I visited the state purchasing office for vocational colleges. They are tendering for palletizing cells in which students stack small cartons, and they need a compact six-axis robot arm with a suction gripper. With our other teaching and light packing customers, plan on 1,500 arms a year.

What they ask for:

- **Load and reach:** 6 kg at the tool flange, gripper included, with its centre up to 60 mm ahead of the flange and 50 mm beside its axis. Reach is 726 mm from the base's turning axis to the wrist centre.
- **Cartons:** up to 0.8 kg, with lids of about 80 × 90 mm.
- **Motion:** base, shoulder and elbow turn at 300°/s or more. The base turns through at least 300°. Repeatability is ±0.05 mm.
- **Mass:** at most 60 kg with the gripper, the limit of the colleges' lifting tables.
- **Table:** four M10 bolts on a 182 mm square, and two 8 mm pins 184 mm apart on its centreline. Base and turning column stay within 320 × 450 mm, sockets included, cable plugs not.
- **Tools:** flange to ISO 9409-1-31.5. Four wires (24 V, 2 A) and two 6 bar air lines must reach the forearm for the colleges' own tools.
- **Surroundings:** indoor workshops, IP54. Our separate 230 V control cabinet drives the arm.
- **Safety:** in a power cut the arm holds its load and still knows its position afterwards. If the control fails, base and shoulder must be stopped mechanically from full speed, with full load at full reach.
- **Service:** the colleges' technicians change wearing parts and cables with hand tools, with the arm on its table.

Price carries the most points in the tender, so the arm and gripper should cost us no more than €9,000 to make, without the cabinet. Processes and suppliers are open.

The designer's answer:

**1. What the load asks of the joints**

The worst case is the arm stretched out level. The load weighs 6 × 9.81 = 59 N and hangs 335 + 365 + 90 + 60 = 850 mm from the shoulder, which gives 50 Nm. I estimate another 75 Nm for the arm itself. The other joints follow in the same way.

| Axis | Needed, Nm (estimate) | Rated / peak, Nm | Motor and ratio |
|---|---|---|---|
| 1 base | 235, to reach 300°/s in 0.25 s | 140 / 300 | 2.4 Nm, 80:1 |
| 2 shoulder | 125 holding | 175 / 330 | 2.4 Nm, 100:1 |
| 3 elbow | 55 holding | 74 / 160 | 1.27 Nm, 80:1 |
| 4 roll | 11 holding | 36 / 74 | 0.64 Nm, 80:1 |
| 5 wrist | 11 holding | 16 / 37 | 0.32 Nm, 100:1 |
| 6 flange | 3 holding | 7 / 18 | 0.32 Nm, 50:1 |

The rating is motor torque × ratio × 0.73, or the reducer's own limit if that is lower. At 300°/s the shoulder motor turns at 300 / 6 × 100 = 5,000 rpm, so with a higher ratio it would have to run faster still.

**2. Strain wave reducers, because play shows at the wrist**

A planetary gearbox with one arcminute of play would let the wrist wander by 726 × 0.00029 = 0.21 mm. That is four times the permitted error, so all six axes get strain wave reducers with built-in crossed roller bearings. The shoulder's 330 Nm peak reaches the base bearing as tilt. Reducer 1 therefore has a larger roller circle of 111 mm, rated for 580 Nm.

**3. Motors kept inside the footprint and off the far end**

- **Shoulder:** a 102 mm long motor outside the column's cheek would reach 114 + 102 = 216 mm from the middle, and the footprint allows 160. I lay the drive across the shoulder, inside the link arm's barrel.
- **Base:** a solid-shafted motor on the axis would push the cables outside, where a turn of 340° winds them round the column. The motor hangs 75 mm to one side and drives a hollow reducer by belt.
- **Elbow:** a direct motor would stand 104 mm out beyond the reducer. A belt lets it sit 180 mm down the link arm instead.
- **Wrist:** motor 5 likewise sits 102.5 mm behind its joint. Motor 4 is hollow, so the wrist's wires pass through it.

**4. Joints held from both sides**

Shoulder, elbow and wrist each have a reducer on one side and a ball bearing on the other. The bearing slides on its journal, so it does not fight the reducer's rollers. Its carrier is centred by the bearing before its screws are tightened.

Eight M8 screws on a 56 mm circle carry the shoulder's torque. At 20 kN each and a friction of 0.15 they hold 8 × 20,000 × 0.15 × 0.028 = 670 Nm, against 330.

**5. Sand-cast aluminium for the structure**

A solid blank for the base alone, 331 × 232 × 212 mm, would weigh about 44 kg, and most of it would become chips. Die casting would need costly tools and still could not draw plain steel cores from the closed hollows. Cored sand castings in A356 suit the mass aim, and the price aim if quotes bear it out. Only seats, faces, grooves and holes are milled.

**6. End stops sized by energy**

- **Base:** a lug on the column meets a rubber-capped steel arm. I estimate 220 J at full speed, and 300 × 20 / 131 = 46 J more if the motor pushes on. A 12 mm stem may take only 200 J of these 266. The tapered 18 mm stem bends about 20 mm at 15 to 18 kN and so takes up 300 to 360 J. It is then replaced.
- **Shoulder:** two 40 × 20 mm polyurethane buffers each way face an estimated 140 J.
- **Roll:** a dragged ring allows ±185°, which a fixed pin could not.
- **Elbow, roll and wrist:** their buffers take peak drive torque and a run-in at setting speed, no more.

**7. Cables, air and position**

The harness rises through a 29 mm bore in the base axis, loops at the shoulder, and climbs the link arm's near side. It passes through the elbow axis and a 16 mm bore in the forearm. The elbow and wrist belts lie on the far side, so neither is in the other's way. Fine-stranded wires lie loose in a braid over joints 1 to 5 and are tied on both sides. The base, arm and forearm sets part at plugs, so one can be changed alone; the leads of motors 1, 2 and 6 are fixed to their motors.

Two 4 mm air hoses and four wires end at a plate on the forearm. From the link arm on, the gripper's vacuum hose runs outside, with slack for the wrist.

Every motor has a spring-closed brake. A board in the base reads the resolvers. Its capacitors keep it counting until the brakes have stopped the arm.

**8. Gripper**

One 50 mm bellows cup, in a head 74 mm square, fits inside an 80 × 90 mm lid. At 0.6 bar of vacuum it pulls 1,963 mm² × 0.06 = 118 N. A 0.8 kg carton lifted at 1 g needs 16 N, but 48 N when the base swings it at full reach. A 32 mm cup pulls just 804 mm² × 0.06 = 48 N, which leaves nothing for safety.

**9. Keeping dust and splashes out**

A V-ring closes the gap between base and column. O-rings and shaft seals close the drives, and rubber gaskets the plates. Foam gaskets, cut 1 mm thick and squeezed to 0.65, lie under the link and wrist covers. Steel bushes take the cover screws' load, so the plastic does not creep.

**Making**

- Base, column, link arm, elbow housing, wrist fork, swing body: cored sand castings, milled and painted. The cheek plate needs no core. Heavy spots are fed or chilled.
- Covers: injection moulded PC-ABS, about 2.5 mm thick, with draft. 1,500 sets a year pay for the moulds.
- Adapters, input covers, collars: turned 6061. Trunnions and tool flange: C45.
- Input shafts: turned 42CrMo4, with the seal track hardened and ground.
- Pulleys: turned 6061 with milled grooves; five of the six get a laser-cut stainless rim.
- Motor plates and stop arm: laser-cut S355; the plates have one bent tab.
- Gaskets: die cut. Suction head: moulded ABS.
- Bought: motors, reducers, belts, bearings, seals, buffers, connectors, ejector and cup. One 750 W motor type serves axes 1 and 2.

**Assembly**

1. Join the direct drives and the input shafts on the bench.
2. Fit reducer 1 on the base's deck and hang motor 1 below it.
3. Add column, stop arm and cable tube.
4. Bolt the link arm, with drive 2 inside, to the column. Slide the cheek plate into its bearing, then tighten it.
5. Add the elbow housing between the link's cheeks, with reducer 3, motor 3 and its belt, then drive 4, drag ring and wrist fork.
6. Add the swing body with reducer 5, motor 5 and its belt, then drive 6 and the tool flange.
7. Thread the harness sets with their plugs on, and connect the boards.
8. Set the axes with a 4 mm gauge, close the covers and fit the gripper.

**Check against the brief**

- Load 6 kg: holding torque met on axes 2 to 6 by estimate; acceleration to be tested. Lifting the outstretched arm, the shoulder needs a slightly longer ramp than the base's 0.25 s.
- Reach: met, 25 + 335 + √(365² + 25²) = 726 mm.
- Cartons of 0.8 kg: met for a straight lift by calculation. With the base turning at 300°/s and the tool hanging at full reach, the carton also pulls sideways with 0.8 × 5.24² × 0.73 = 16 N; that grip is to be tested on real lids. The base's 0.25 s ramp adds 0.8 × 5.24 / 0.25 × 0.73 = 12 N square to that, which makes 20 N. At a friction of 0.5 it needs 8 + 20 / 0.5 = 48 N, and twice that for safety, 96 N. The 50 mm cup pulls 118 N.
- 300°/s: axes 1 to 3 are rated at 360, 300 and 360°/s; to be tested.
- Base turn: met, 340° against 300°.
- Repeatability: to be tested.
- Mass: met, 51.0 kg with gripper, of 60 kg allowed.
- Footprint: met, 281 × 388 mm over the swinging lug and the motor socket, within 320 × 450 mm.
- Table and flange patterns: met, with four holes for M10 bolts on a 182 mm square, 8 mm pin holes 184 mm apart, and M5 threads and a 5 mm pin hole on a 31.5 mm circle.
- Wires and air to the forearm: met, by four AWG24 wires with plugs for 2 A and two 4 mm polyurethane hoses, which commonly bear over 6 bar.
- IP54, holding and position after a power cut: to be tested.
- Base stop: missed by estimate, as it overloads the base bearing. The 18 mm stem takes at least 200 × 18 / 12 = 300 J, enough for 220 + 46 = 266 J with the motor pushing on. Lug, screws and base bearing must bear 18 kN, and the outer joints a jolt half as hard again as with a 12 mm stem. At 360°/s, 220 J mean an inertia of 2 × 220 / 6.28² = 11.2 kg m², which the stop slows at 18,000 × 0.131 / 11.2 = 211 rad/s²; arm and load, with 125 / 9.81 = 12.7 kg m, then pull sideways with about 2,700 N. With the arm stretched out to the back, the stop and these 2,700 N tilt the base bearing the same way, by an estimated 18,000 × 0.027 + 2,700 × 0.21 = 1,050 Nm. That is 1.8 times its rated 580. The arm's 125 Nm act square to it and leave 566, so the stop may push with 18,000 × 566 / 1,050 = 9,700 N at most, and must give way by at least 220 / (9,700 − 300 / 0.131) = 0.03 m. The stop arm must be redrawn for that, or reducer 1 get a stronger bearing, and then be tested; after a crash reducer 1 is checked for play.
- Shoulder stop: missed. Its buffers give way by an estimated 3.3°, so they stop the arm with 140 / 0.058 = 2,400 Nm on average, and that tilts a base bearing rated for 580 Nm. Arm and load already take 125 Nm of that, so it needs a stop that gives way at an even force by over 140 / (580 − 125) = 0.31 rad, or 18°, and ahead of it a limit switch in the stop circuit that cuts the motor, whose 330 Nm would otherwise push on. Its form, with the brake's share, is to be worked out, and it costs range.
- Service on the table: met for the elbow and wrist belts and the forearm cables. Missed for the base belt and the base end of the arm's cable set, which need the floor plate off and so the arm unbolted. Missed too for the wrist's cable loop, which is fixed to motor 6. The base needs a sealed hatch in each side and 10 mm more height, as the 9 mm belt must pass over motor 1's pulley, with only 2 mm above that and 2 mm below the motor. Motor 6 needs short leads with plugs beside it, as its end has no room for sockets; how hatches and plugs fit in is to be worked out.
- €9,000: not costed; castings, motors and reducers must be quoted before release. Sand castings, the shared motor type and plain ball bearings on the support sides of elbow and wrist serve it.

Three weak spots stay open. The harness twists hard at axes 1 and 4 and is a wearing part; its life is to be tested. The motors are wound to order, which ties spares to one source; the purchasing office must be asked whether a stock of spares will do. The buffers of axes 3 to 5 are not made for a full-speed crash; a risk assessment must settle whether they have to be larger.

**The arm can't yet be stopped safely**

The model that follows lacks four changes: the gentler base stop or stronger bearing, the shoulder stop with its limit switch, the base's hatches and motor 6's plugs. Both stops and the tests of base stop and cup hold up its release, as they can hurt someone; hatches and plugs hold up the orders for base castings and motors.

design.py (build123d, millimetres) builds the pieces and their assembly, and ends with product, the parts list, where each made piece names the folder of its shop programs. Part 1 of 5:

FILE: design.py
"""Compact six-axis arm, 6 kg, 726 mm reach, with a suction gripper for cartons."""

import math
from collections import namedtuple
from contextlib import contextmanager
from functools import cache

from build123d import *


# ---------------------------------------------------------------- axes and pose
SHOULDER_X, SHOULDER_Z = 25, 400
LINK = 335
ELBOW_OFFSET = 25
FOREARM = 365
FLANGE = 90
SWIVEL, LEAN, PITCH = 90, 10, 14.5  # axis 1 from the base's front, link arm back from upright, forearm above level

# ---------------------------------------------------------------- outer shapes
COVER_WALL = 2.5
SEAM = 0.6
DRAFT = 1.2

SKIRT_R, SKIRT_Z, SKIRT_SEAM = 118, 214, 226
CHEEK_IN, CHEEK_CREASE, CHEEK_OUT = 64, 101, 114
CHEEK_R, CHEEK_CREASE_R, CHEEK_FLAT_R = 73, 61, 42
# height, back, front, half width, share of a circle in the section; the back is drawn in to clear the link covers
COLUMN_ROWS = [
    (SHOULDER_Z, -50, 100, CHEEK_OUT, 0), (378, -52, 97, CHEEK_OUT, 0), (356, -56, 90, CHEEK_OUT, 0), (334, -60.5, 83, CHEEK_OUT, 0.03),
    (312, -66.5, 81, CHEEK_OUT, 0.16), (290, -78, 89, CHEEK_OUT, 0.48), (268, -95.5, 102, 115, 0.84), (246, -111, 112, 116.5, 0.98),
    (SKIRT_SEAM - 2, -SKIRT_R, SKIRT_R, SKIRT_R, 1),
]

LINK_HALF, LINK_FLAT = 59, 39  # in side view
LINK_BEND, LINK_STRAIGHT, LINK_BEND_R = 10, 130, 650
BARREL_R, LINK_CROWN = 73, 2
LINK_GAP, LINK_SEAM, LINK_SIDE, LINK_PAD, LINK_CREASE, LINK_OUT = 54, 58, 62, 66, 93, 110  # from the middle plane
LINK_COVER_END, LINK_STEP_Z, LINK_STEP_R = 87, 185, 86

ELBOW_R, ELBOW_SIDE, ELBOW_HUB_R, ELBOW_CAP_X = 76.5, 52, 55, -5
ARM_R, ARM_END = 60, 205.5
# along the forearm, bottom, top, half width, fullness
ARM_ROWS = [
    (0, -ELBOW_R, ELBOW_R, 50, 3.6), (23, -71, 79.5, 50, 3.4), (46, -59, 82.5, 50, 3.1), (69, -48.5, 84.5, 50.5, 2.8), (92, -41, 85, 51.5, 2.55),
    (115, -36.5, 85, 53, 2.3), (138, -35, 85, 55.5, 2.15), (161, -35, 85, 58, 2.05), (184, -35, 85, 59.5, 2), (209, -35, 85, ARM_R, 2),
]

WRIST_END, WRIST_NOSE_R, WRIST_HIGH = -158, 46, 57
WRIST_GAP, WRIST_SEAM, WRIST_CREASE, WRIST_OUT = 39, 47, 68, 80  # from the middle plane
WRIST_FLAT_R, WRIST_FLAT_HIGH = 30, 47
SWING_HALF, SWING_SIDE, SWING_R, SWING_FACE = 42, 37, 61, -55

X, Y, Z = Vector(1, 0, 0), Vector(0, 1, 0), Vector(0, 0, 1)


def sin(degrees):
    return math.sin(math.radians(degrees))


def cos(degrees):
    return math.cos(math.radians(degrees))


def tan(degrees):
    return math.tan(math.radians(degrees))


def polar(r, degrees):
    return r * cos(degrees), r * sin(degrees)


def side_plane(y):
    """Side view at y: the sketch's x and y are the piece's x and z."""
    return Plane.XZ.offset(-y)


def block(x=(-500, 500), y=(-500, 500), z=(-500, 500)):
    (x0, x1), (y0, y1), (z0, z1) = sorted(x), sorted(y), sorted(z)
    return Solid.make_box(x1 - x0, y1 - y0, z1 - z0, Plane((x0, y0, z0)))


def rod(start, way, d, length, draft=0):
    """A cylinder from start along way; with draft it narrows on its way."""
    plane = Plane(start, z_dir=way)
    return Solid.make_cone(d / 2, d / 2 - length * tan(draft), length, plane) if draft else Solid.make_cylinder(d / 2, length, plane)


def outline(corners):
    """A face through corners (u, v) or (u, v, radius)."""
    face = Face(Wire.make_polygon([c[:2] for c in corners]))
    for u, v, radius in (c for c in corners if len(c) > 2 and c[2] > 0):
        face = face.fillet_2d(radius, [face.vertices().sort_by_distance((u, v, 0))[0]])
    return face


def turned(profile, at=(0, 0, 0), way=Z):
    """A profile of (radius, height) revolved about way."""
    return Plane(at, z_dir=way) * Solid.revolve(Plane.XZ * outline(profile), 360, Axis.Z)


def prism(face, y0, y1):
    return Solid.extrude(side_plane(y0) * face, Y * (y1 - y0))


def crowned(shape, half, crown):
    """A side outline drawn out to both sides; it swells by crown toward the parting in the middle. shape(inset) gives the outline."""
    lean = half * tan(DRAFT)
    levels = [(0, -crown), (half / 2, -crown + lean / 2 + (crown - lean) / 4), (half, 0)]
    far = Solid.make_loft([side_plane(y) * shape(inset).outer_wire() for y, inset in levels])
    return far.fuse(far.mirror(Plane.XZ))


def quarter(points):
    """A smooth quarter of a section, from the parting (u, 0) to the side (0, v)."""
    su, sv = math.copysign(1, points[0][0] - points[-1][0]), math.copysign(1, points[-1][1])
    steps = [math.dist(a, b) for a, b in zip(points, points[1:])]
    ways = [Vector(-su * sin(DRAFT), sv * cos(DRAFT)) * steps[0], Vector(-su, 0) * steps[-1]]
    return Edge.make_spline([Vector(p) for p in points], ways, parameters=list(range(len(points))), scale=False)


def column_section(z, back, front, half, share, wall):
    """Between the bevelled section of the cheeks and the skirt's circle."""
    r = COLUMN_ROWS[0][2] - SHOULDER_X
    corners = [(r, 0), (CHEEK_R, CHEEK_IN, 30), (CHEEK_CREASE_R, CHEEK_CREASE, 9), (CHEEK_FLAT_R, CHEEK_OUT - 0.5, 12), (0, CHEEK_OUT), (0, 0)]
    rim = Wire([e for e in outline(corners).edges() if min(e.center().X, e.center().Y) > 1])
    spots = sorted((rim.position_at(k / 26) for k in range(27)), key=lambda p: math.atan2(p.Y, p.X))
    unit = [((1 - share) * p.X / r + share * cos(90 * k / 26), (1 - share) * p.Y / CHEEK_OUT + share * sin(90 * k / 26)) for k, p in enumerate(spots)]
    mid, long = (front + back) / 2, (front - back) / 2 - wall * (1.1 + 0.5 * share * (1 - share))
    return [Pos(0, 0, z) * quarter([(mid + su * long * u, sv * (half - wall) * v) for u, v in unit]) for su, sv in ((1, 1), (1, -1), (-1, -1), (-1, 1))]


def barrel_end(edges, axis):
    """Half a turn of the half section that two quarters make."""
    return Solid.revolve(Face(Wire([*edges, Edge.make_line(edges[0] @ 1, edges[1] @ 1)])), 180, axis)


@cache
def column_skin(wall=0.0):
    sections = [column_section(*row, wall) for row in COLUMN_ROWS]
    return Solid.make_loft([Wire(s) for s in sections]).fuse(barrel_end(sections[0][:2], Axis((SHOULDER_X, 0, SHOULDER_Z), -Y)))


def arm_section(x, bottom, top, half, n, wall):
    mid, high = (top + bottom) / 2, (top - bottom) / 2 - wall
    unit = [(cos(a) / (reach := (abs(cos(a)) ** n + sin(a) ** n) ** (1 / n)), sin(a) / reach) for a in range(0, 91, 10)]
    plane = Plane((x, 0, 0), x_dir=Z, z_dir=-X)
    return [plane * quarter([(mid + su * high * u, sv * (half - wall) * v) for u, v in unit]) for su, sv in ((1, 1), (1, -1), (-1, -1), (-1, 1))]


@cache
def elbow_dome(wall=0.0):
    return barrel_end(arm_section(*ARM_ROWS[0], wall)[:2], Axis((0, 0, 0), -Y))


@cache
def arm_skin(wall=0.0):
    return Solid.make_loft([Wire(arm_section(*row, wall)) for row in ARM_ROWS]).fuse(elbow_dome(wall))


def on_link(run, across=0):
    """A place (x, z) on the bent link arm: run down its middle line from the elbow, across toward its front."""
    turn = min(max(math.degrees((run - LINK_STRAIGHT) / LINK_BEND_R), 0), LINK_BEND)
    top, tilt = min(run, LINK_STRAIGHT), LINK_BEND - turn
    rest = run - top - math.radians(turn) * LINK_BEND_R
    x = -top * sin(LINK_BEND) - LINK_BEND_R * (cos(tilt) - cos(LINK_BEND))
    z = LINK - top * cos(LINK_BEND) - LINK_BEND_R * (sin(LINK_BEND) - sin(tilt)) - rest
    return x + across * cos(tilt), z - across * sin(tilt)


LINK_KNEE = LINK_STRAIGHT + math.radians(LINK_BEND) * LINK_BEND_R
LINK_MID = on_link(LINK_KNEE)[0]
LINK_HEEL_Z, LINK_THROAT_R = 40, 30


def link_edges(half):
    """The round top and both flanks down to the knee."""
    bend = (LINK_STRAIGHT, (LINK_STRAIGHT + LINK_KNEE) / 2, LINK_KNEE)
    edges = [Edge.make_three_point_arc(on_link(0, -half), on_link(-half), on_link(0, half))]
    for across in (-half, half):
        edges += [Edge.make_line(on_link(0, across), on_link(LINK_STRAIGHT, across)), Edge.make_three_point_arc(*(on_link(run, across) for run in bend))]
    return edges


def link_outline(inset=0.0):
    half, r, throat = LINK_HALF - inset, BARREL_R - inset, LINK_THROAT_R + inset
    back, front = LINK_MID - half, LINK_MID + half
    hollow = Vector(front + throat, math.sqrt((r + throat) ** 2 - (front + throat) ** 2))
    over = -back - r
    heel = Vector((LINK_HEEL_Z**2 - over**2) / (2 * over), LINK_HEEL_Z)
    chin, tail = hollow.normalized() * r, heel.normalized() * -r
    return Face(Wire([
        *link_edges(half),
        Edge.make_line(on_link(LINK_KNEE, half), (front, hollow.Y)), Edge.make_tangent_arc((front, hollow.Y), (0, -1), chin),
        Edge.make_three_point_arc(chin, (r, 0), tail),
        Edge.make_line(on_link(LINK_KNEE, -half), (back, LINK_HEEL_Z)), Edge.make_tangent_arc((back, LINK_HEEL_Z), (0, -1), tail),
    ]))


@cache
def link_skin():
    body = crowned(link_outline, LINK_SIDE, LINK_CROWN)
    return body.fillet(2, [e for e in body.edges() if abs(abs(e.center().Y) - LINK_SIDE) < 0.01])


@cache
def link_cover_skin(wall=0.0):
    """The far cover: a bevelled hump that steps down to a flat tail. With wall, the room under it."""
    foot = LINK_SEAM - bool(wall)
    flank = [(LINK_HALF - wall, foot), (LINK_HALF - 1.5 - wall, LINK_CREASE - 0.4 * wall, 9 - wall), (LINK_FLAT - 0.4 * wall, LINK_OUT - wall, 9 - wall)]
    whole = outline(flank + [(-c[0], *c[1:]) for c in flank[::-1]])
    across = Vector(cos(LINK_BEND), 0, -sin(LINK_BEND))
    top, knee = (Plane((on_link(run)[0], 0, on_link(run)[1]), x_dir=across, z_dir=across.cross(Y)) for run in (0, LINK_STRAIGHT))
    hump = Solid.extrude(top * whole, knee.origin - top.origin).fuse(
        Solid.revolve(top * outline([*flank, (0, LINK_OUT - wall), (0, foot)]), 180, Axis(top.origin, -Y)),
        Solid.revolve(knee * whole, LINK_BEND + 2, Axis(knee.origin + across * LINK_BEND_R, -Y)))
    r, tail = LINK_STEP_R - 0.55 * wall, LINK_SIDE - wall
    step = turned([(160, tail), (r, tail, 10 + wall), (r - 34, tail + 53), (160, tail + 53)], (LINK_MID + 3, 0, LINK_STEP_Z), Y)
    hump = hump.cut(step & block(z=(0, LINK_STEP_Z)))
    brow = [e for e in hump.edges() if e.bounding_box().max.Z < LINK_STEP_Z and e.bounding_box().min.Y > tail - 0.1 and e.center().Z > 82 and is_sharp(hump, e)]
    hump = hump.fillet(3.2 - wall, brow)
    end = LINK_COVER_END + wall
    return hump.cut(Pos(0, LINK_SEAM, end) * Rot(1, 0, 0) * block(z=(-100, 0)))


def is_sharp(solid, edge):
    a, b = (f.normal_at(edge @ 0.5) for f in solid.faces() if any(edge.is_same(e) for e in f.edges()))
    return a.get_angle(b) > 5


def wrist_outline(inset=0.0, r=WRIST_NOSE_R, high=WRIST_HIGH, end=WRIST_END):
    """A round nose with two straight flanks that open toward the roll seam."""
    tilt = math.degrees(math.atan2(high, -WRIST_END) - math.asin(r / math.hypot(high, WRIST_END)))
    x, z = -(r - inset) * sin(tilt), (r - inset) * cos(tilt)
    top = z + (x - end) * tan(tilt)
    return Face(Wire([Edge.make_three_point_arc((x, -z), (r - inset, 0), (x, z)), *Wire.make_polygon([(x, z), (end, top), (end, -top), (x, -z)], close=False).edges()]))


def wrist_cone(wall=0.0):
    """The wrist widens from the round roll seam in a cone."""
    r = ARM_R - 0.5 - 1.5 * wall
    return turned([(0, -8), (r - 12, -8), (r + 45, 30), (r + 45, 300), (0, 300)], (WRIST_END, 0, 0), X)


@cache
def wrist_cover_skin(wall=0.0):
    """The far cover: one bevelled section round the nose, opening along both flanks. With wall, the room under it."""
    def half_section(r, flat):
        foot = WRIST_SEAM - 6
        return outline([(0, foot), (r + 0.2 - wall, foot), (r - 0.9 - wall, WRIST_CREASE - 0.4 * wall, 9 - wall), (flat - 0.4 * wall, WRIST_OUT - wall, 9 - wall), (0, WRIST_OUT - wall)])

    tilt, back = 5, WRIST_END - 6
    nose = Rot(0, tilt, 0) * (Plane((0, 0, 0), x_dir=Z, z_dir=-X) * half_section(WRIST_NOSE_R, WRIST_FLAT_R))
    root = Plane((back, 0, 0), x_dir=Z, z_dir=-X) * half_section(WRIST_HIGH + 0.4, WRIST_FLAT_HIGH)
    flank = Solid.make_loft([nose.outer_wire(), root.outer_wire()], ruled=True)
    body = Solid.revolve(nose, 180 - 2 * tilt, Axis.Y).fuse(flank, flank.mirror(Plane.XY)) & wrist_cone(wall)
    body = body.fillet(4 - wall, [e for e in body.edges() if e.bounding_box().max.X < -100 and e.bounding_box().max.Y > WRIST_CREASE - 8 and e.center().X > WRIST_END - 3 and is_sharp(body, e)])
    return body & (Pos(WRIST_END + wall, WRIST_SEAM, 0) * Rot(0, 0, -DRAFT) * block(x=(0, 300))) & block(y=(WRIST_SEAM - bool(wall), 100))


def swing_outline(inset=0.0, face=SWING_FACE):
    half, r = SWING_HALF - inset, SWING_R - 1 - inset
    z = math.sqrt(r * r - half * half)
    shape = Face(Wire([Edge.make_three_point_arc((half, z), (0, r), (-half, z)), *Wire.make_polygon([(-half, z), (-half, face), (half, face), (half, z)], close=False).edges()]))
    return shape.fillet_2d(16 - inset, shape.vertices().group_by(Axis.Y)[-1])


@cache
def swing_skin():
    levels = [(0, -1), (SWING_SIDE - 6, 0), (SWING_SIDE, 5)]
    far = Solid.make_loft([side_plane(y) * swing_outline(inset, SWING_FACE - 6).outer_wire() for y, inset in levels], ruled=True)
    far = far.fillet(4, [e for e in far.edges() if e.bounding_box().size.Y < 0.1 and e.center().Y > 1 and e.center().Z > SWING_FACE])
    return far.fuse(far.mirror(Plane.XZ))


AT_BASE = Rot(0, 0, -SWIVEL)
AT_COLUMN = Location()
AT_LINK = Pos(SHOULDER_X, 0, SHOULDER_Z) * Rot(0, -LEAN, 0)
AT_ARM = AT_LINK * Pos(0, 0, LINK) * Rot(0, LEAN - PITCH, 0)
AT_WRIST = AT_ARM * Pos(FOREARM, 0, ELBOW_OFFSET)
AT_SWING = AT_WRIST * Rot(0, PITCH, 0)

# ---------------------------------------------------------------- fits and machined features
THREAD = {3: 0.5, 4: 0.7, 5: 0.8, 6: 1, 8: 1.25, 10: 1.5, 12: 1.5}
CLEAR = {3: 3.4, 4: 4.5, 5: 5.5, 6: 6.6, 8: 9, 10: 11}
LEAD = 0.5  # lead-in chamfer of every seat and spigot
EDGE_BREAK = 0.3  # milled on the castings' cut edges that a hand meets; they are drawn square
PLAY = 0.04  # comes off the spigot of a pilot
GRIP, BEARING_GRIP = 0.03, 0.012  # interference of a press fit, and of a small bearing's seat
BOND = 0.03  # play of a keyed hub that is set in retaining compound
JOURNAL = 0.008  # an input bearing's journal is k5
SLIDE, FLOAT = 0.02, 0.3  # a support bearing slides on its journal and stands clear of the shoulder, as the reducer locates the joint
FOLLOW = 0.2  # play of a trunnion in its cheek: its bearing centres it, then its screws are tightened
SLIP = 0.03  # play of a dowel in the piece that comes off
SLOT_ROOM = 0.5  # each way along the slot for a dowel beside a pilot
STOCK = 2  # on cast faces that are machined
GRINDING = 0.03  # stock on a seal's track
RUBBER, GASKET = 1, 0.85  # flat gaskets, as cut and as squeezed
FOAM, FOAM_GAP = 1, 0.65  # the covers' gaskets likewise; the screw bosses bear on metal and set the gap

Cut = namedtuple("Cut", "name kind way at d depth through cored", defaults=(False, 0))


def frame(at, way):
    return Plane(at, x_dir=Y if abs(way.X) > 0.9 else X, z_dir=way)


def circle(at, way, pcd, count, start=0):
    return [frame(at, way).from_local_coords((pcd / 2 * cos(start + 360 * k / count), pcd / 2 * sin(start + 360 * k / count))) for k in range(count)]


def on_side(y, spots):
    return [Vector(x, y, z) for x, z in spots]


def level(z, spots):
    return [Vector(x, y, z) for x, y in spots]


def oblong(u, v, radius):
    return outline([(u[0], v[0], radius), (u[1], v[0], radius), (u[1], v[1], radius), (u[0], v[1], radius)])


def disc(d, u=0, v=0):
    return Face(Wire.make_circle(d / 2, Plane((u, v, 0))))


def kidney(r, width, start, end):
    """An arc slot with round ends."""
    spot = lambda radius, a, on=0: (radius * cos(a) - on * sin(a), radius * sin(a) + on * cos(a))
    half = width / 2
    flanks = [Edge.make_three_point_arc(*(spot(radius, a) for a in (start, (start + end) / 2, end))) for radius in (r - half, r + half)]
    tips = [Edge.make_three_point_arc(spot(r - half, a), spot(r, a, on), spot(r + half, a)) for a, on in ((start, -half), (end, half))]
    return Face(Wire(flanks + tips))


def tapped(name, way, at, d, depth, through=False):
    return Cut(name, "tap", way, [Vector(p) for p in at], d, depth, through)


def drilled(name, way, at, d, depth, through=True):
    return Cut(name, "drill", way, [Vector(p) for p in at], d, depth, through)


def reamed(name, way, at, d, depth, through=True):
    return Cut(name, "ream", way, [Vector(p) for p in at], d, depth, through)


def pinned(name, way, at, d, depth, through=True):
    """Reamed under size, for a dowel that is pressed in."""
    return reamed(name, way, at, d - GRIP, depth, through)


def slipped(name, way, at, d, depth, through=False):
    """Reamed over size, for a dowel that is pressed into the mating piece."""
    return reamed(name, way, at, d + SLIP, depth, through)


def spot_faced(name, way, at, d, depth):
    return Cut(name, "spot", way, [Vector(p) for p in at], d, depth)


def bored(name, way, at, d, depth, cored=0, through=False):
    return Cut(name, "bore", way, [Vector(p) for p in at], d, depth, through, cored)


def seat(name, way, at, d, depth, cored=0, through=False):
    """An H7 bore with a lead-in."""
    return Cut(name, "seat", way, [Vector(at)], d, depth, through, cored)


def pocket(name, way, floor, cutter, depth):
    return Cut(name, "pocket", way, floor, cutter, depth)


def faced(name, way, floor, depth=STOCK):
    return Cut(name, "face", way, floor, 0, depth)


def pilot_drill(cut):
    """Size and full depth of the drill that goes before a tap or reamer."""
    if cut.kind == "tap":
        return cut.d - THREAD[cut.d], cut.depth + 3 * THREAD[cut.d]
    return (round(cut.d - 0.2, 1), cut.depth + 1) if cut.kind == "ream" else (cut.d, cut.depth)


def room_of(cut):
    if cut.kind in ("pocket", "face"):
        return [Solid.extrude(cut.at, cut.way * (cut.depth + (cut.kind == "face")))]
    r = cut.d / 2
    profile = [(0, 0), *([(r + LEAD, 0), (r, -LEAD)] if cut.kind == "seat" else [(r, 0)]), (r, -cut.depth)]
    if cut.through or cut.kind in ("bore", "seat", "spot"):
        profile.append((0, -cut.depth))
    else:
        d, depth = pilot_drill(cut)
        profile += [(d / 2, -cut.depth), (d / 2, -depth)] * (cut.kind != "drill") + [(0, -depth - d / 2 * tan(20))]
    tool = turned(profile)
    return [frame(p, cut.way).location * tool for p in cut.at]


def machine(cuts):
    """Takes the listed faces, pockets, bores and holes out of the piece being built."""
    for cut in cuts:
        add(room_of(cut), mode=Mode.SUBTRACT, clean=False)


def ring_step(d, cord, z, way):
    """Profile of a pilot bore's mouth with the step for an O-ring: squeezed 20%, filled 75%."""
    return [(d / 2 + 1.3 * cord, z), (d / 2 + 1.3 * cord, z - way * 0.8 * cord), (d / 2 + 0.3, z - way * 0.8 * cord), (d / 2, z - way * (0.8 * cord + 0.3))]


# ---------------------------------------------------------------- drives
RANGES = {1: (-170, 170), 2: (-190, 45), 3: (-120, 156), 4: (-185, 185), 5: (-120, 120), 6: (-350, 350)}
OVERRUN = 1  # from the controller's limit to the buffer
# Mastering: at these angles a gauge key drops into a pair of notches (axes 1, 2, 4, 6), or a gauge pin into a pair of holes under the near covers (3, 5).
MASTERING = {1: 0, 2: -90, 3: 90, 4: 0, 5: 0, 6: 0}
GAUGE, GAUGE_LONG = 4, 6
# Two buffers each way stop axis 2 from full speed, load and reach (140 J) within 3.3 degrees. Those of axes 3 to 5 take the drive's peak torque and a run in at setting speed.
Pad = namedtuple("Pad", "name d high stud stud_long tap_deep")
SHOULDER_PAD, ELBOW_PAD, PAD_DISC = Pad("Shoulder buffer", 40, 20, 8, 8, 10), Pad("Buffer", 25, 8, 6, 8, 9.5), 1.5
KEY = {8: (2, 1.2, 1), 11: (4, 2.5, 1.8), 12: (4, 2.5, 1.8), 16: (5, 3, 2.3), 25: (3, 1.8, 1.4), 45: (4, 2.5, 1.8)}  # width, depth in shaft and in hub
POWER_PLUG, SIGNAL_PLUG, POWER_X, SIGNAL_X, SOCKET_HALF, SOCKET_HIGH = (10.3, 7.3, 6.3), (14.4, 5.4, 4.8), -8, 6, 14.2, 6.5

# Compact robot motors, wound to order, on standard flanges; rated torque asks 17 kPa of the air gap at most. A motor's face lies at z = 0 and its shaft points up.
# leads: where flying leads with plugs leave its side; the others have two sockets at their end.
Motor = namedtuple("Motor", "name label side pilot pcd screw plate stator brake brake_d cap cap_d shaft collar shoulder tip end_screw bore leads grams")
MOTOR_750 = Motor("Motor 750", "750 W 2.4 Nm, flying leads", 80, 70, 90, 5, 9, 58, 28, 62, 16, 44, 16, 20, 16, 28, 5, 0, -30, 2250)
MOTOR_400 = Motor("Motor 400", "400 W 1.27 Nm", 60, 50, 70, 4, 8, 64, 26, 50, 14, 44, 11, 15, 21.5, 36, 4, 0, None, 1400)
MOTOR_200 = Motor("Motor 200", "200 W 0.64 Nm, hollow shaft", 62, 34, 46, 4, 0, 54, 22, 62, 14, 62, 25, 28, 13, 22, 0, 20, None, 1200)
MOTOR_100_BELT = Motor("Motor 100L", "100 W 0.32 Nm, long shaft", 40, 30, 46, 3, 6, 44, 16, 36, 12, 36, 8, 10, 18.5, 27, 3, 0, None, 480)
MOTOR_100 = Motor("Motor 100", "100 W 0.32 Nm, flying leads", 40, 30, 46, 3, 5, 50, 16, 36, 12, 36, 8, 10, 9, 17, 3, 0, -45, 500)
MOTORS = [MOTOR_750, MOTOR_400, MOTOR_200, MOTOR_100_BELT, MOTOR_100]
MOTOR_SPIGOT = 2.5
GROMMET, GROMMET_HIGH = 8, 1
BRAKE_HOLES = circle((0, 0, 0), Z, 53, 4)  # M3, in the 750 W motor's brake

# A reducer's output face lies at z = 0; nose, flange and tail follow downward.
Reducer = namedtuple("Reducer", "name label ratio d pilot nose flange tail spigot spigot_high pcd screw screws start out out_pcd out_screw out_screws out_depth pin rollers race cup shaft hub centre grams")
REDUCER_1 = Reducer("Reducer 1", "size 32, hollow shaft, 111 roller circle for 580 Nm of tilt", 80, 162, 136, 32, 12, 0, 90, 3, 149, 6, 12, 0, 84, 66, 8, 8, 14, 8, 111, 22, 81, 45, 12.5, 45.1, 4400)
REDUCER_2 = Reducer("Reducer 2", "size 32", 100, 138, 113, 45, 12, 0, 90, 3, 125, 6, 12, 15, 78, 56, 8, 8, 15, 8, 78, 22, 81, 16, 12.5, 0, 3200)
REDUCER_3 = Reducer("Reducer 3", "size 25", 80, 107, 86, 36, 10, 0, 67, 2, 96, 5, 8, 0, 58, 39, 6, 8, 12, 5, 58, 17, 62, 12, 14, 18, 1500)
REDUCER_4 = Reducer("Reducer 4", "size 20, hollow", 80, 93, 72, 28, 10, 0, 56, 3, 82, 5, 6, 0, 54, 42, 4, 8, 8, 4, 54, 14, 51, 25, 9, 18.1, 980)
REDUCER_5 = Reducer("Reducer 5", "size 17, flat", 100, 79, 63, 16, 8, 0, 48, 1.5, 71, 4, 6, 0, 44, 27, 4, 6, 8, 4, 44, 12, 43, 8, 8, 12, 520)
REDUCER_6 = Reducer("Reducer 6", "size 14, square flange", 50, 72, 62, 11, 15, 8, 38, 2, 82, 4, 4, 45, 40, 13.5, 3, 6, 7, 5, 40, 13, 33, 8, 8.5, 0, 560)
REDUCERS = [REDUCER_1, REDUCER_2, REDUCER_3, REDUCER_4, REDUCER_5, REDUCER_6]
OUT_PROUD, OUT_PILOT = 3, 2.5
TAIL_D, TAIL_PCD = 56, 48
HOLLOW_1 = 36

Bearing = namedtuple("Bearing", "name bought bore d wide")
SHOULDER_BEARING = Bearing("Shoulder bearing", "sealed thin section ball bearing 110x126x8", 110, 126, 8)
ELBOW_BEARING = Bearing("Bearing 6810", "ball bearing 6810-2RS 50x65x7", 50, 65, 7)
WRIST_BEARING = Bearing("Bearing 6807", "ball bearing 6807-2RS 35x47x7", 35, 47, 7)
# The outer input bearings are pressed at both rings, and so have C3 clearance.
BEARING_6902 = Bearing("Bearing 6902", "ball bearing 6902-2RS C3 15x28x7", 15, 28, 7)
BEARING_6900 = Bearing("Bearing 6900", "ball bearing 6900-2RS 10x22x6", 10, 22, 6)
BEARING_6800 = Bearing("Bearing 6800", "ball bearing 6800-2RS C3 10x19x5", 10, 19, 5)
BEARING_696 = Bearing("Bearing 696", "ball bearing 696-2RS 6x15x5", 6, 15, 5)
BEARINGS = [SHOULDER_BEARING, ELBOW_BEARING, WRIST_BEARING, BEARING_6902, BEARING_6900, BEARING_6800, BEARING_696]

# Each shaft seal runs on a ground track, hardened or hard chromed.
Seal = namedtuple("Seal", "name bore d wide")
SEAL_3, SEAL_4, SEAL_5 = Seal("Elbow shaft seal", 15, 21, 3), Seal("Roll shaft seal", 18, 26, 4), Seal("Wrist shaft seal", 10, 17, 3)

# A belt stage stands on z = 0, with the reducer at the origin and the motor on -y. Stages 3 and 5 have input shafts of their own.
# collar: the shaft's, between wave generator and outer bearing; spring: the wave washer's fitted height.
Stage = namedtuple("Stage", "axis reducer motor teeth belt wide disc plate clamps screw clamp tab jack anchor key inner outer seal rim collar spring", defaults=(None,) * 8)
STAGE_1 = Stage(1, REDUCER_1, MOTOR_750, 40, 350, 9, 2, ((-56, 56), (-42, 54)), [(x, y) for x in (-49, 49) for y in (-25, 25)], 5, 16, 58, 16)
STAGE_3 = Stage(3, REDUCER_3, MOTOR_400, 20, 460, 12, 2, ((-31, 45), (-31, 50)), [(-22, 42), (39, -15)], 4, 16, 54, 20, 8, 12, BEARING_6900, BEARING_6902, SEAL_3, 4, 0.8, 1)
STAGE_5 = Stage(5, REDUCER_5, MOTOR_100_BELT, 24, 325, 6, 1, ((-35, 35), (-21, 38)), [(29, 8), (-29, 8)], 4, 12, 42, 16, 6, 6, BEARING_696, BEARING_6800, SEAL_5, 3, 1.7, 0.7)
STAGES = [STAGE_3, STAGE_5]
JACK_TRAVEL, SLOT_TRAVEL, DRAW = 7, 4.5, 0.2
# The inner bearing's outer ring slides in its bore and stands clear of the floor, so that the wave washer loads the balls of both bearings.
# It holds the outer bearing on its shoulder against the wave generator's pull at peak torque.
PRELOAD_TRAVEL = 0.5
BELT_PITCH, BELT_BACK, PLATE, JACK_HIGH = 5, 1.7, 4, 12.5
GROOVE_DEEP, GROOVE_ROOT, GROOVE_TIP, GROOVE_FLANK = 2.16, 1.56, 0.48, 7  # pulley groove for HTD 5M belts
FLIP = Rot(180, 0, 0)


def centres(stage):
    return (stage.belt - stage.teeth * BELT_PITCH) / 2


def pulley_r(stage):
    return round(stage.teeth * BELT_PITCH / math.tau - 0.57, 2)


def pulley_high(stage):
    return stage.motor.tip - stage.motor.shoulder + DRAW


def anchor_y(stage):
    return -centres(stage) + stage.tab - JACK_TRAVEL + stage.jack + stage.anchor / 2


def stage_cuts(stage, place, cheek, wall):
    spot = lambda x, y: (place * Pos(x, y)).position
    return [
        tapped("reducer screws", Y, [spot(p.X, p.Y) for p in flange_circle(stage.reducer, (0, 0, 0), Z)], stage.reducer.screw, cheek, True),
        slipped("reducer pin", Y, flange_pin(stage.reducer, place * FLIP), stage.reducer.screw, cheek, True),
        tapped("motor plate clamps", Y, [spot(x, y - centres(stage)) for x, y in stage.clamps], stage.screw, wall, True),
        pinned("tensioner anchor", Y, [spot(0, anchor_y(stage))], stage.anchor, cheek),
    ]


def out_circle(unit, at, way):
    return circle(at, way, unit.out_pcd, unit.out_screws, 180 / unit.out_screws)


def flange_circle(unit, at, way):
    return circle(at, way, unit.pcd, unit.screws, unit.start)


def out_pin(unit, at, way):
    return circle(at, way, unit.out - 2 * unit.pin, 1)


def out_pin_hole(unit, at, way):
    return slipped("output pin", way, out_pin(unit, at, way), unit.pin, 0.75 * unit.pin + 0.3)


def flange_pin(unit, place):
    """Between two of the flange's screws, and of their size."""
    return [(place * Pos(p)).position for p in circle((0, 0, 0), Z, unit.pcd, 1, unit.start + 180 / unit.screws)]


def flange_pin_slot(unit, way, floor, depth):
    """It points at the axis: the pilot centres the reducer, and the dowel only clocks it."""
    pin, half = flange_pin(unit, Location())[0], (unit.screw + SLIP) / 2
    slot = oblong((-half - SLOT_ROOM, half + SLOT_ROOM), (-half, half), unit.screw / 2 - 0.2)
    return pocket("reducer pin slot", way, Plane(pin + Z * floor, x_dir=pin, z_dir=Z) * slot, unit.screw - 1, depth)


def notch(way, at, long=GAUGE_LONG):
    return bored("mastering notch", way, [at], GAUGE, long)


def pad_seat(pad, pivot, angle, along, off):
    """A buffer's seat. The link points angle above +x when its flank, off to the left of its middle line, meets the buffer."""
    ahead, left = Vector(cos(angle), 0, sin(angle)), Vector(-sin(angle), 0, cos(angle))
    way = left * -math.copysign(1, off)
    return Plane(Vector(pivot) + ahead * along + left * off - way * pad.high, x_dir=Y, z_dir=way)


def pad_holes(pad, seats):
    return [tapped("buffer", s.z_dir, [s.origin], pad.stud, pad.tap_deep) for s in seats]


def length(unit):
    return unit.nose + unit.flange + unit.tail


# ---------------------------------------------------------------- base, below the table top
FOOT, FOOT_HIGH, FOOT_BOLTS = 210, 18, 182
BASE_R, WAIST_R, BASE_TOP, BASE_WALL = 116, 101, SKIRT_Z - 1.5, 11
BOX_END, BOX_HALF, BOX_TOP, BOX_WALL, BOX_FRAME = -215, 76, 190, 9, 13
OUT_1 = 205
DECK_TOP, DECK_LOW = OUT_1 - length(REDUCER_1), 145
# Motor 1 hangs on a plate that slides under two rails of the deck; its tension screw bears on a lug, and faces the connector plate.
MOTOR_1_Z, RAIL_X, RAIL_Y = 110, (-108, -42), (42, 56)
AT_STAGE_1 = Pos(0, 0, MOTOR_1_Z) * Rot(0, 0, -90)
AT_MOTOR_1 = AT_STAGE_1 * Pos(0, -centres(STAGE_1)) * Rot(0, 0, 180)
JACK_LUG_X = JACK_TRAVEL - centres(STAGE_1) - STAGE_1.tab
PULLEY_1_TOP = MOTOR_1_Z + MOTOR_750.shoulder + 2 * pulley_high(STAGE_1) - STAGE_1.wide - 1
# A ring, screwed to the end of reducer 1's hollow shaft, clamps the input pulley against the shaft's shoulder.
PULLEY_1_LOW = PULLEY_1_TOP - pulley_high(STAGE_1)
CLAMP_RING_D, CLAMP_RING_BORE, CLAMP_RING_THICK, CLAMP_RING_PCD = 56, 34, 1.5, 40.5
CLAMP_RING_SCREWS = [polar(CLAMP_RING_PCD / 2, turn) for turn in range(45, 360, 90)]
HATCH_X, HATCH_HALF, FLOOR_LAP, FLOOR, FLOOR_SEAT = (-196, 63), 59, 12, 3, 6.5
FLOOR_SCREWS = [(x, s * (HATCH_HALF + 6)) for x in (-180, -85, 10) for s in (1, -1)]
PANEL_Y, PANEL_Z, PANEL = (-73, 73), (4, 184), 4
PANEL_SCREWS = [(s * 66, z) for z in (16, 94, 172) for s in (1, -1)]
DOOR_Y, DOOR_Z = (-58, 58), (22, 168)
# The column's lug meets the capped head of the stop arm. From full speed, load and reach (220 J, and 46 J if the motor pushes on) the arm bends up to 20 aside at 18 kN, three quarters of what the lug bears; it is then changed.
STOP_X, STOP_HEAD, STOP_NECK, STOP_ROOT, STOP_THICK, BUFFER_D = -131, 16, 10, 23, 18, 22
STOP_BAR, STOP_BAR_HALF = (-214, -188), 70
STOP_BOLTS = [(sum(STOP_BAR) / 2, s * y) for y in (22, 57) for s in (1, -1)]
NOTCH_1 = Vector(cos(150), sin(150))

BASE_CUTS = [
    faced("mounting face", -Z, oblong((BOX_END - 3, FOOT / 2 + 3), (-FOOT / 2 - 1, FOOT / 2 + 1), 0)),
    pocket("floor recess", -Z, Pos(0, 0, FLOOR_SEAT) * oblong((HATCH_X[0] - FLOOR_LAP, HATCH_X[1] + FLOOR_LAP), (-HATCH_HALF - FLOOR_LAP, HATCH_HALF + FLOOR_LAP), 16), 20, FLOOR_SEAT),
    *(pocket("motor rail", -Z, Pos(0, s * (sum(RAIL_Y) / 2 - 2), MOTOR_1_Z + PLATE) * oblong((RAIL_X[0] - 11, RAIL_X[1] + 11), (-11, 11), 10.5), 20, STOCK + 0.5) for s in (1, -1)),
    tapped("floor screws", -Z, level(FLOOR_SEAT, FLOOR_SCREWS), 4, 7.5),
    reamed("locating pins", -Z, [(0, s * 92, 0) for s in (1, -1)], 8, 10, False),
    faced("top rim", Z, Pos(0, 0, BASE_TOP) * disc(2 * BASE_R + 2)),
    bored("reducer seat", Z, [(0, 0, DECK_TOP + STOCK)], REDUCER_1.d + 4, STOCK, 84),
    bored("O-ring step", Z, [(0, 0, DECK_TOP)], REDUCER_1.spigot + 3.9, 1.2, 84),
    seat("reducer pilot", Z, (0, 0, DECK_TOP - 1.2), REDUCER_1.spigot, DECK_TOP - 1.2 - DECK_LOW, 84, True),
    tapped("reducer screws", Z, flange_circle(REDUCER_1, (0, 0, DECK_TOP), Z), 6, DECK_TOP - DECK_LOW, True),
    flange_pin_slot(REDUCER_1, Z, DECK_TOP - 7, 7),
    faced("stop pad", Z, Pos(0, 0, BASE_TOP) * oblong((STOP_BAR[0] - 3, STOP_BAR[1] + 3), (-BOX_HALF, BOX_HALF), 0)),
    tapped("stop arm screws", Z, level(BASE_TOP, STOP_BOLTS), 8, 20),
    notch(Z, NOTCH_1 * BASE_R + Z * BASE_TOP),
    spot_faced("bolt seats", Z, circle((0, 0, FOOT_HIGH + 1), Z, FOOT_BOLTS * math.sqrt(2), 4, 45), 22, STOCK + 1),
    faced("panel face", -X, Plane.YZ.offset(BOX_END) * oblong((-BOX_HALF - 1, BOX_HALF + 1), (-1, BOX_TOP + 1), 0)),
    tapped("panel screws", -X, [(BOX_END, y, z) for y, z in PANEL_SCREWS], 4, 8.5),
]
BASE_JIG = [drilled("foot bolts, M10", -Z, circle((0, 0, -STOCK), Z, FOOT_BOLTS * math.sqrt(2), 4, 45), CLEAR[10], FOOT_HIGH + 2 * STOCK)]
RAIL_JIG = [tapped("motor plate clamps", -Z, [(AT_MOTOR_1 * Pos(*p, PLATE)).position for p in STAGE_1.clamps], STAGE_1.screw, 12)]

# ---------------------------------------------------------------- column
COLUMN_WALL, ROOF_Z, ROOF_HOLE, LID_D, LID_PCD, LID = 8, 280, 84, 108, 96, 2
HUB_SEAT, LID_SEAT = 222, ROOF_Z + 0.5
OUT_2, CAP_FLOOR, CAP_SEAT, CAP_D = 92, 101, 111, 80
LUG_END, LUG_LOW, LUG_HIGH, LUG_HALF = 140, 204, 230, 10
CHEEK_PLATE = 10
CHEEK_BOLTS = [(x, z) for x in (-36, 36) for z in (240, 264)]
CHEEK_PIN = (51, 252)
SKIRT_SCREWS, NECK_SCREWS = [(82, 243), (-82, 243)], [(54.5, 309), (-49, 291)]
WINDOW_X, WINDOW_Z, PLATE_WINDOW_Z = (-26, 26), (236, 269), (240, ROOF_Z - COLUMN_WALL)  # the cheek plate closes on the roof's edge
SHELF_Z = SKIRT_SEAM - SEAM
COLUMN_TIE, COLUMN_EARTH = Vector(2, -92, SHELF_Z), Vector(52, -80, SHELF_Z)
TUBE_1, TUBE_4 = (32, 1.5, 103, 46, 39), (18, 1, 163, 34, 26.5)  # across, wall, long; its collar and that one's screw circle
COLLAR = 5
V_RING_R, V_RING_ROOM, V_RING_DEEP = 103, 10, 6  # in a groove behind the skirt's drip edge; its lip runs on the base's rim
# The link arm's front and back land on buffers by its side walls; a well in the roof leaves each room to bulge.
PAD_Y, PAD_CROWN, PAD_WELL, PAD_BOSS, PAD_BOSS_DEEP = 39, 1, 46, 58, 21
SHOULDER_PADS = [pad_seat(SHOULDER_PAD, (SHOULDER_X, y, SHOULDER_Z), -limit - s * OVERRUN, along, -LINK_MID - s * (LINK_HALF + PAD_CROWN))
                 for limit, s, along in zip(RANGES[2], (-1, 1), (115, 104)) for y in (-PAD_Y, PAD_Y)]
ROOF_EDGES = [[(-60, ROOF_Z), (-66, ROOF_Z, 30), (-112, ROOF_Z - 16)], [(80, ROOF_Z), (86.5, ROOF_Z, 12), (114, ROOF_Z - 36)]]
BEVEL_WALL = 6  # under the roof's edges, which are bevelled for the buffers' stroke
NOTCH_2 = Vector(cos(10), 0, sin(10)) * (BARREL_R + 0.5)


def on_shoulder(y):
    return Vector(SHOULDER_X, y, SHOULDER_Z)


COLUMN_CUTS = [
    faced("hub face", -Z, Pos(0, 0, OUT_1 - OUT_PILOT) * disc(110)),
    seat("output pilot", -Z, (0, 0, OUT_1 - OUT_PILOT), REDUCER_1.out, OUT_PILOT, 26),
    bored("cable tube", -Z, [(0, 0, OUT_1)], TUBE_1[0] + 0.1, HUB_SEAT + STOCK - OUT_1, 26, True),
    drilled("output screws", -Z, out_circle(REDUCER_1, (0, 0, OUT_1), Z), CLEAR[8], HUB_SEAT + STOCK - OUT_1),
    out_pin_hole(REDUCER_1, (0, 0, OUT_1), -Z),
    pocket("V-ring groove", -Z, Pos(0, 0, SKIRT_Z + V_RING_DEEP) * (disc(2 * (V_RING_R + V_RING_ROOM)) - disc(2 * V_RING_R)).faces()[0], 8, V_RING_DEEP),
    notch(-Z, NOTCH_1 * (SKIRT_R + 0.3) + Z * SKIRT_Z),
    pocket("lid seat", Z, Pos(0, 0, LID_SEAT) * disc(LID_D + 3), 63, STOCK + 0.5),
    spot_faced("collar seat", Z, [(0, 0, HUB_SEAT + STOCK)], TUBE_1[3] + 1, STOCK),
    spot_faced("washer seats", Z, out_circle(REDUCER_1, (0, 0, HUB_SEAT + STOCK), Z), 17, STOCK),
    pocket("cheek plate face", -Y, side_plane(-CHEEK_IN) * oblong((-125, 125), (SHELF_Z, ROOF_Z + 12), 11), 20, SKIRT_R + 1 - CHEEK_IN),
    tapped("cheek plate bolts", -Y, on_side(-CHEEK_IN, CHEEK_BOLTS), 8, 15, True),
    pinned("cheek plate pin", -Y, on_side(-CHEEK_IN, [CHEEK_PIN]), 8, 10, False),
    tapped("cover screws", -Y, on_side(-CHEEK_IN, SKIRT_SCREWS), 4, 8),
    bored("reducer room", -Y, [on_shoulder(CHEEK_IN)], REDUCER_2.pilot + 3, OUT_2 - OUT_PILOT - CHEEK_IN),
    seat("output 2 pilot", -Y, on_shoulder(OUT_2 - OUT_PILOT), REDUCER_2.out, OUT_PILOT),
    slipped("output 2 pin", -Y, out_pin(REDUCER_2, on_shoulder(OUT_2), -Y), REDUCER_2.pin, CAP_FLOOR - OUT_2, True),
    notch(-Y, on_shoulder(CHEEK_IN) + NOTCH_2),
    bored("cap seat", Y, [on_shoulder(SKIRT_R + 3)], CAP_D + 1, SKIRT_R + 3 - CAP_SEAT),
    bored("screw room", Y, [on_shoulder(CAP_SEAT)], 75, CAP_SEAT - CAP_FLOOR),
    drilled("output 2 screws", Y, out_circle(REDUCER_2, on_shoulder(CAP_FLOOR), Y), CLEAR[8], CAP_FLOOR - OUT_2),
    tapped("cap screw", Y, [on_shoulder(CAP_FLOOR)], 4, CAP_FLOOR - OUT_2, True),
]
COLUMN_JIG = [
    tapped("lid screws", Z, circle((0, 0, LID_SEAT), Z, LID_PCD, 4, 45), 4, LID_SEAT - ROOF_Z + COLUMN_WALL, True),
    tapped("tube collar screws", Z, circle((0, 0, HUB_SEAT), Z, TUBE_1[4], 2), 3, 8),
    tapped("tie mount and earth", Z, [COLUMN_TIE, COLUMN_EARTH], 4, SHELF_Z - SKIRT_Z, True),
    *pad_holes(SHOULDER_PAD, SHOULDER_PADS),
]

# ---------------------------------------------------------------- link arm
LINK_WALL, LINK_ROOM = 6, 52
CROTCH = [(-120, 149), (-5, 228.8, 16), (34, 143)]
CROTCH_UNDER = [(-120, 143), (-6, 220.8, 10), (29.5, 141)]
# The forearm's top and underside land on two buffers in the crotch.
ELBOW_PADS = [pad_seat(ELBOW_PAD, (0, 0, LINK), 90 - limit - s * OVERRUN, along, off) for limit, s, along, off in zip(RANGES[3], (-1, 1), (146, 122), (ELBOW_OFFSET + ARM_R, -36.6))]
ADAPTER_2, ADAPTER_2_RIM, ADAPTER_2_PILOT = 16, 8, 112
BARREL_SEAT = OUT_2 - length(REDUCER_2) - ADAPTER_2_RIM
AT_UNIT_2 = Plane((0, OUT_2, 0), x_dir=-X, z_dir=Y).location
BELT_3_TILT = 8
AT_STAGE_3 = Pos(0, LINK_PAD, LINK) * Rot(0, BELT_3_TILT, 0) * Plane((0, 0, 0), x_dir=-X, z_dir=Y).location
SCREW_LINE, TAIL_SEAT = 49.5, 53
NEAR_SCREWS = [on_link(run, s * SCREW_LINE) for run in (45, 185) for s in (1, -1)]
FAR_SCREWS = [on_link(run, s * SCREW_LINE) for run in (45, 115, 185) for s in (1, -1)]
TAIL_SCREWS = [(LINK_MID + s * 51, 110) for s in (1, -1)]

LINK_TIE, LEAD_TIE, LINK_EARTH = (LINK_MID + 22, 96), (LINK_MID - 26, 96), (LINK_MID - 16, 194)  # the earth hole ends over the crotch's wall
LINK_WINDOW = ((LINK_MID - 30, LINK_MID + 36), (106, 186))
VACUUM_PORT, VACUUM_OUTLET = Vector(-88, 38, 156), Vector(cos(10), -sin(10))
ELBOW_GAUGE_R = 45

Trunnion = namedtuple("Trunnion", "name bearing pilot reach d thick pcd screw bore")
TRUNNION_3 = Trunnion("Elbow trunnion", ELBOW_BEARING, 53, LINK_PAD - ELBOW_SIDE, 72, 4, 63, 4, 42)
TRUNNION_5 = Trunnion("Wrist trunnion", WRIST_BEARING, 37.5, WRIST_SEAM - SWING_SIDE, 52, 3, 45, 3, 29)


def link_pad():
    half = LINK_HALF - COVER_WALL - 1
    low = LINK_STEP_Z - LINK_STEP_R + 9
    tail = Edge.make_three_point_arc(on_link(LINK_KNEE, -half), on_link(LINK_KNEE + half), on_link(LINK_KNEE, half))
    shape = Face(Wire([*link_edges(half), tail])) & (disc(2 * (LINK_STEP_Z - low), LINK_MID + 3, LINK_STEP_Z) + oblong((-150, 150), (LINK_STEP_Z, 450), 0))
    return shape.faces()[0]


def link_side_cuts(s, screws):
    rim = oblong((-125, 90), (LINK_COVER_END - SEAM, LINK + 90), 11) - link_pad()
    return [
        faced("pad", s * Y, side_plane(s * LINK_PAD) * oblong((-95, 62), (100, LINK + 62), 0), STOCK + 1),
        pocket("cover seat", s * Y, side_plane(s * (LINK_SEAM - FOAM_GAP)) * rim.faces()[0], 16, LINK_PAD + STOCK - LINK_SEAM + FOAM_GAP),
        bored("tail bosses", s * Y, on_side(s * LINK_SEAM, TAIL_SCREWS), 13, LINK_SEAM - TAIL_SEAT),
        tapped("cover screws", s * Y, on_side(s * LINK_PAD, screws), 4, 7),
        tapped("tail screws", s * Y, on_side(s * TAIL_SEAT, TAIL_SCREWS), 4, 7),
    ]


LINK_CUTS = [
    *link_side_cuts(1, FAR_SCREWS),
    bored("drive 2 room", Y, [(0, LINK_SIDE, 0)], REDUCER_2.d + 1, LINK_SIDE - BARREL_SEAT, 106),
    seat("drive 2 lead-in", Y, (0, BARREL_SEAT, 0), ADAPTER_2_PILOT, 1, 106),
    slipped("drive 2 pin", Y, flange_pin(REDUCER_2, AT_UNIT_2 * Pos(0, 0, BARREL_SEAT - OUT_2)), 6, 7),
    notch(Y, Y * LINK_SIDE + NOTCH_2),
    tapped("drive 2 screws", Y, flange_circle(REDUCER_2, (0, BARREL_SEAT, 0), Y), 6, 12.5),
    seat("reducer 3 pilot", Y, (0, LINK_PAD, LINK), REDUCER_3.pilot, LINK_PAD - LINK_GAP, 80, True),
    *stage_cuts(STAGE_3, AT_STAGE_3, LINK_PAD - LINK_GAP, LINK_PAD - LINK_ROOM),
    *link_side_cuts(-1, NEAR_SCREWS),
    seat("shoulder bearing", -Y, (0, -LINK_SIDE, 0), SHOULDER_BEARING.d + BOND, SHOULDER_BEARING.wide, 116),
    bored("bearing shoulder", -Y, [(0, SHOULDER_BEARING.wide - LINK_SIDE, 0)], 121, 6, 116, True),
    bored("drive 2 pilot", -Y, [(0, BARREL_SEAT - 18, 0)], ADAPTER_2_PILOT, 18, 106, True),
    seat("trunnion pilot", -Y, (0, -LINK_PAD, LINK), TRUNNION_3.pilot, LINK_PAD - LINK_GAP, 47, True),
    tapped("trunnion screws", -Y, circle((0, -LINK_PAD, LINK), Y, TRUNNION_3.pcd, 4, 45), 4, LINK_PAD - LINK_GAP, True),
    reamed("mastering hole", -Y, [(0, -LINK_PAD, LINK + ELBOW_GAUGE_R)], GAUGE, LINK_PAD - LINK_GAP),
    drilled("tie bridges", -Y, [(x + s * half, -LINK_SEAM, z) for (x, z), half in ((LINK_TIE, 7), (LEAD_TIE, 5)) for s in (1, -1)], 6, LINK_SEAM - LINK_ROOM),
    tapped("earth", -Y, on_side(-LINK_PAD, [LINK_EARTH]), 4, 9),
    bored("vacuum port face", -X, [VACUUM_PORT - 3 * X], 16, 3),
    tapped("vacuum port", -X, [VACUUM_PORT], 10, LINK_WALL, True),
]
LINK_JIG = pad_holes(ELBOW_PAD, ELBOW_PADS)

# ---------------------------------------------------------------- elbow housing
ARM_WALL = 5.5
OUT_3 = LINK_PAD - REDUCER_3.nose
HUB_FLOOR, NEAR_HUB = OUT_3 - 10, 41
OUT_4 = FOREARM + WRIST_END + OUT_PILOT
ADAPTER_4, ADAPTER_4_RIM, ADAPTER_4_PILOT, ADAPTER_4_SEATS = 13, 8, 70, 8.5
BULKHEAD = OUT_4 - length(REDUCER_4) - ADAPTER_4_RIM
NOTCH_X, NOTCH_Z = (12.5, 44.5), 69.5
PORT_X = sum(NOTCH_X) / 2
PORT_SCREWS, PORT_SOCKET, PORT_AIR, PORT_SHEET = [(0, -28), (0, 28)], (0, -12), [(0, 4.5), (0, 16.5)], 1.5
ELBOW_POST = (-10, 0)
BRIDGE_X, CAP_SCREWS, ELBOW_EARTHS = -56, [(-16, 0), (16, 0)], {"elbow in": (-29, 0), "elbow out": (29, 0)}
HOLDER_X, HOLDER_Z, HOSE_D, HOSE_HIGH = 193.5, 84, 13, 16.5
HOSE_LOOP, HOLDER_TURN, TIE_TURN, TIE_LEAN = 630, 38, 45, 55  # the hose has slack for the wrist's whole range, and so bows out behind its nose
# A pin in the wrist takes the drag ring along, so that axis 4 turns more than half a turn each way before it stops.
# The ring's tab stands out behind as a dog, which runs between two buffer plugs in a groove of the housing.
DRAG_D, DRAG_DEEP, DRAG_FREE, DRAG_PIN_R, DRAG_PIN = 113, 5, 17.5, 41.5, 6
DRAG_THICK, DRAG_TAB, DRAG_DOG = 6, 10, 6
BUFFER_PLUG, BUFFER_PLUG_HIGH = 10, 7
DRAG_R = (DRAG_D - BUFFER_PLUG) / 2 - 0.2
DRAG_TRAVEL = [270 + s * (DRAG_FREE + math.degrees(math.asin((DRAG_TAB + BUFFER_PLUG) / 2 / DRAG_R))) for s in (-1, 1)]
DRAG_FLOOR = frame((ARM_END - DRAG_DEEP - BUFFER_PLUG_HIGH, 0, ELBOW_OFFSET), X)
NOTCH_4 = Vector(0, sin(14), -cos(14)) * (ARM_R + 0.3)


def on_forearm(x):
    return Vector(x, 0, ELBOW_OFFSET)


ARM_CUTS = [
    bored("far hub face", Y, [(0, ELBOW_SIDE + STOCK, 0)], 2 * ELBOW_HUB_R + 4, STOCK, 80),
    bored("reducer room", Y, [(0, ELBOW_SIDE, 0)], REDUCER_3.pilot + 2, ELBOW_SIDE - OUT_3 - OUT_PILOT),
    seat("output pilot", Y, (0, OUT_3 + OUT_PILOT, 0), REDUCER_3.out, OUT_PILOT),
    drilled("output screws", Y, out_circle(REDUCER_3, (0, OUT_3, 0), Y), CLEAR[6], OUT_3 - HUB_FLOOR + STOCK),
    out_pin_hole(REDUCER_3, (0, OUT_3, 0), Y),
    bored("near hub face", -Y, [(0, -ELBOW_SIDE - STOCK, 0)], 2 * ELBOW_HUB_R + 4, STOCK, 56),
    seat("support bearing", -Y, (0, -ELBOW_SIDE, 0), ELBOW_BEARING.d - BEARING_GRIP, ELBOW_BEARING.wide, 56),
    bored("bearing shoulder", -Y, [(0, ELBOW_BEARING.wide - ELBOW_SIDE, 0)], 61, 5, 56, True),
    bored("screw seat", -Y, [(0, HUB_FLOOR - STOCK, 0)], 55, STOCK),
    tapped("tie post", -Y, on_side(HUB_FLOOR, [ELBOW_POST]), 4, 6.2),
    reamed("mastering hole", -Y, on_side(-ELBOW_SIDE, [(ELBOW_GAUGE_R * cos(MASTERING[3]), ELBOW_GAUGE_R * sin(MASTERING[3]))]), GAUGE, GAUGE_LONG, False),
    faced("roll seam", X, frame(on_forearm(ARM_END), X) * disc(2 * ARM_R + 4), ARM_ROWS[-1][0] - ARM_END),
    bored("drive 4 room", X, [on_forearm(ARM_END)], REDUCER_4.d + 2, ARM_END - BULKHEAD, 64),
    seat("drive 4 pilot", X, on_forearm(BULKHEAD), ADAPTER_4_PILOT, 13, 64, True),
    tapped("drive 4 screws", X, flange_circle(REDUCER_4, on_forearm(BULKHEAD), X), 5, 13, True),
    slipped("drive 4 pin", X, flange_pin(REDUCER_4, frame(on_forearm(BULKHEAD), X).location), 5, 6),
    notch(X, on_forearm(ARM_END) + NOTCH_4),
    bored("drag ring", X, [on_forearm(ARM_END)], DRAG_D, DRAG_DEEP, REDUCER_4.d + 2),
    pocket("stop groove", X, DRAG_FLOOR * kidney(DRAG_R, BUFFER_PLUG, *DRAG_TRAVEL), 8, BUFFER_PLUG_HIGH),
    pocket("port notch", Z, Pos(0, 0, NOTCH_Z) * oblong(NOTCH_X, (-62, 62), 9), 16, 15),
    pocket("port window", Z, Pos(PORT_X, 0, NOTCH_Z - 7) * oblong((-11, 11), (-23, 23.5), 6), 10, 7),
    tapped("port plate screws", Z, [(PORT_X + x, y, NOTCH_Z) for x, y in PORT_SCREWS], 3, 7),
    pocket("hose holder seat", Z, Pos(HOLDER_X, 0, HOLDER_Z) * oblong((-15, 22), (-22, 22), 9), 16, 2),
    tapped("hose holder screw", Z, [(HOLDER_X, 0, HOLDER_Z)], 4, 7),
    pocket("bridge", -X, Plane.YZ.offset(BRIDGE_X) * oblong((-35, 35), (-16, 16), 6.5), 12, STOCK),
    tapped("cap screws, earths and tie mount", -X, [(BRIDGE_X, y, z) for y, z in (*CAP_SCREWS, *ELBOW_EARTHS.values(), (0, 0))], 4, 9),
]

# ---------------------------------------------------------------- wrist and swing body
WRIST_WALL, WRIST_FLOOR, WRIST_CROTCH, PLUG_D = 4, -146, -69, 54
CHEEK_5 = WRIST_SEAM - WRIST_GAP
AT_STAGE_5 = Plane((0, WRIST_SEAM, 0), x_dir=Z, z_dir=Y).location
WRIST_NEAR = [(-151, 0), (-82, 45), (-82, -45), (39, 0)]
WRIST_FAR = [(-151, 0)] + [(x, s * z) for x, z in ((-130, 46), (-97, 45.5), (-64, 44), (-31, 41)) for s in (1, -1)]
WRIST_TIE, FORK_TIE_Y = (-74, 30), -32
FORK_EARTHS, SWING_EARTH = {"fork in": (-102, -40), "fork out": (-126, 40)}, Vector(0, -6, 46)
# A pull dowel in the near cheek runs in a groove of the swing body, which has a buffer plug at each end.
WRIST_STOP_R, WRIST_STOP_PIN, WRIST_GROOVE = 31, 8, 6
WRIST_TRAVEL = [limit + s * (OVERRUN + math.degrees((WRIST_STOP_PIN + BUFFER_PLUG) / 2 / WRIST_STOP_R)) for limit, s in zip(RANGES[5], (-1, 1))]
WRIST_BUFFERS = [(WRIST_STOP_R * cos(a), WRIST_STOP_R * sin(a)) for a in WRIST_TRAVEL]
OUT_5 = WRIST_SEAM - REDUCER_5.nose
SWING_FLOOR = OUT_5 - 6
ADAPTER_6 = 9
OUT_6 = SWING_FACE - REDUCER_6.flange - REDUCER_6.nose
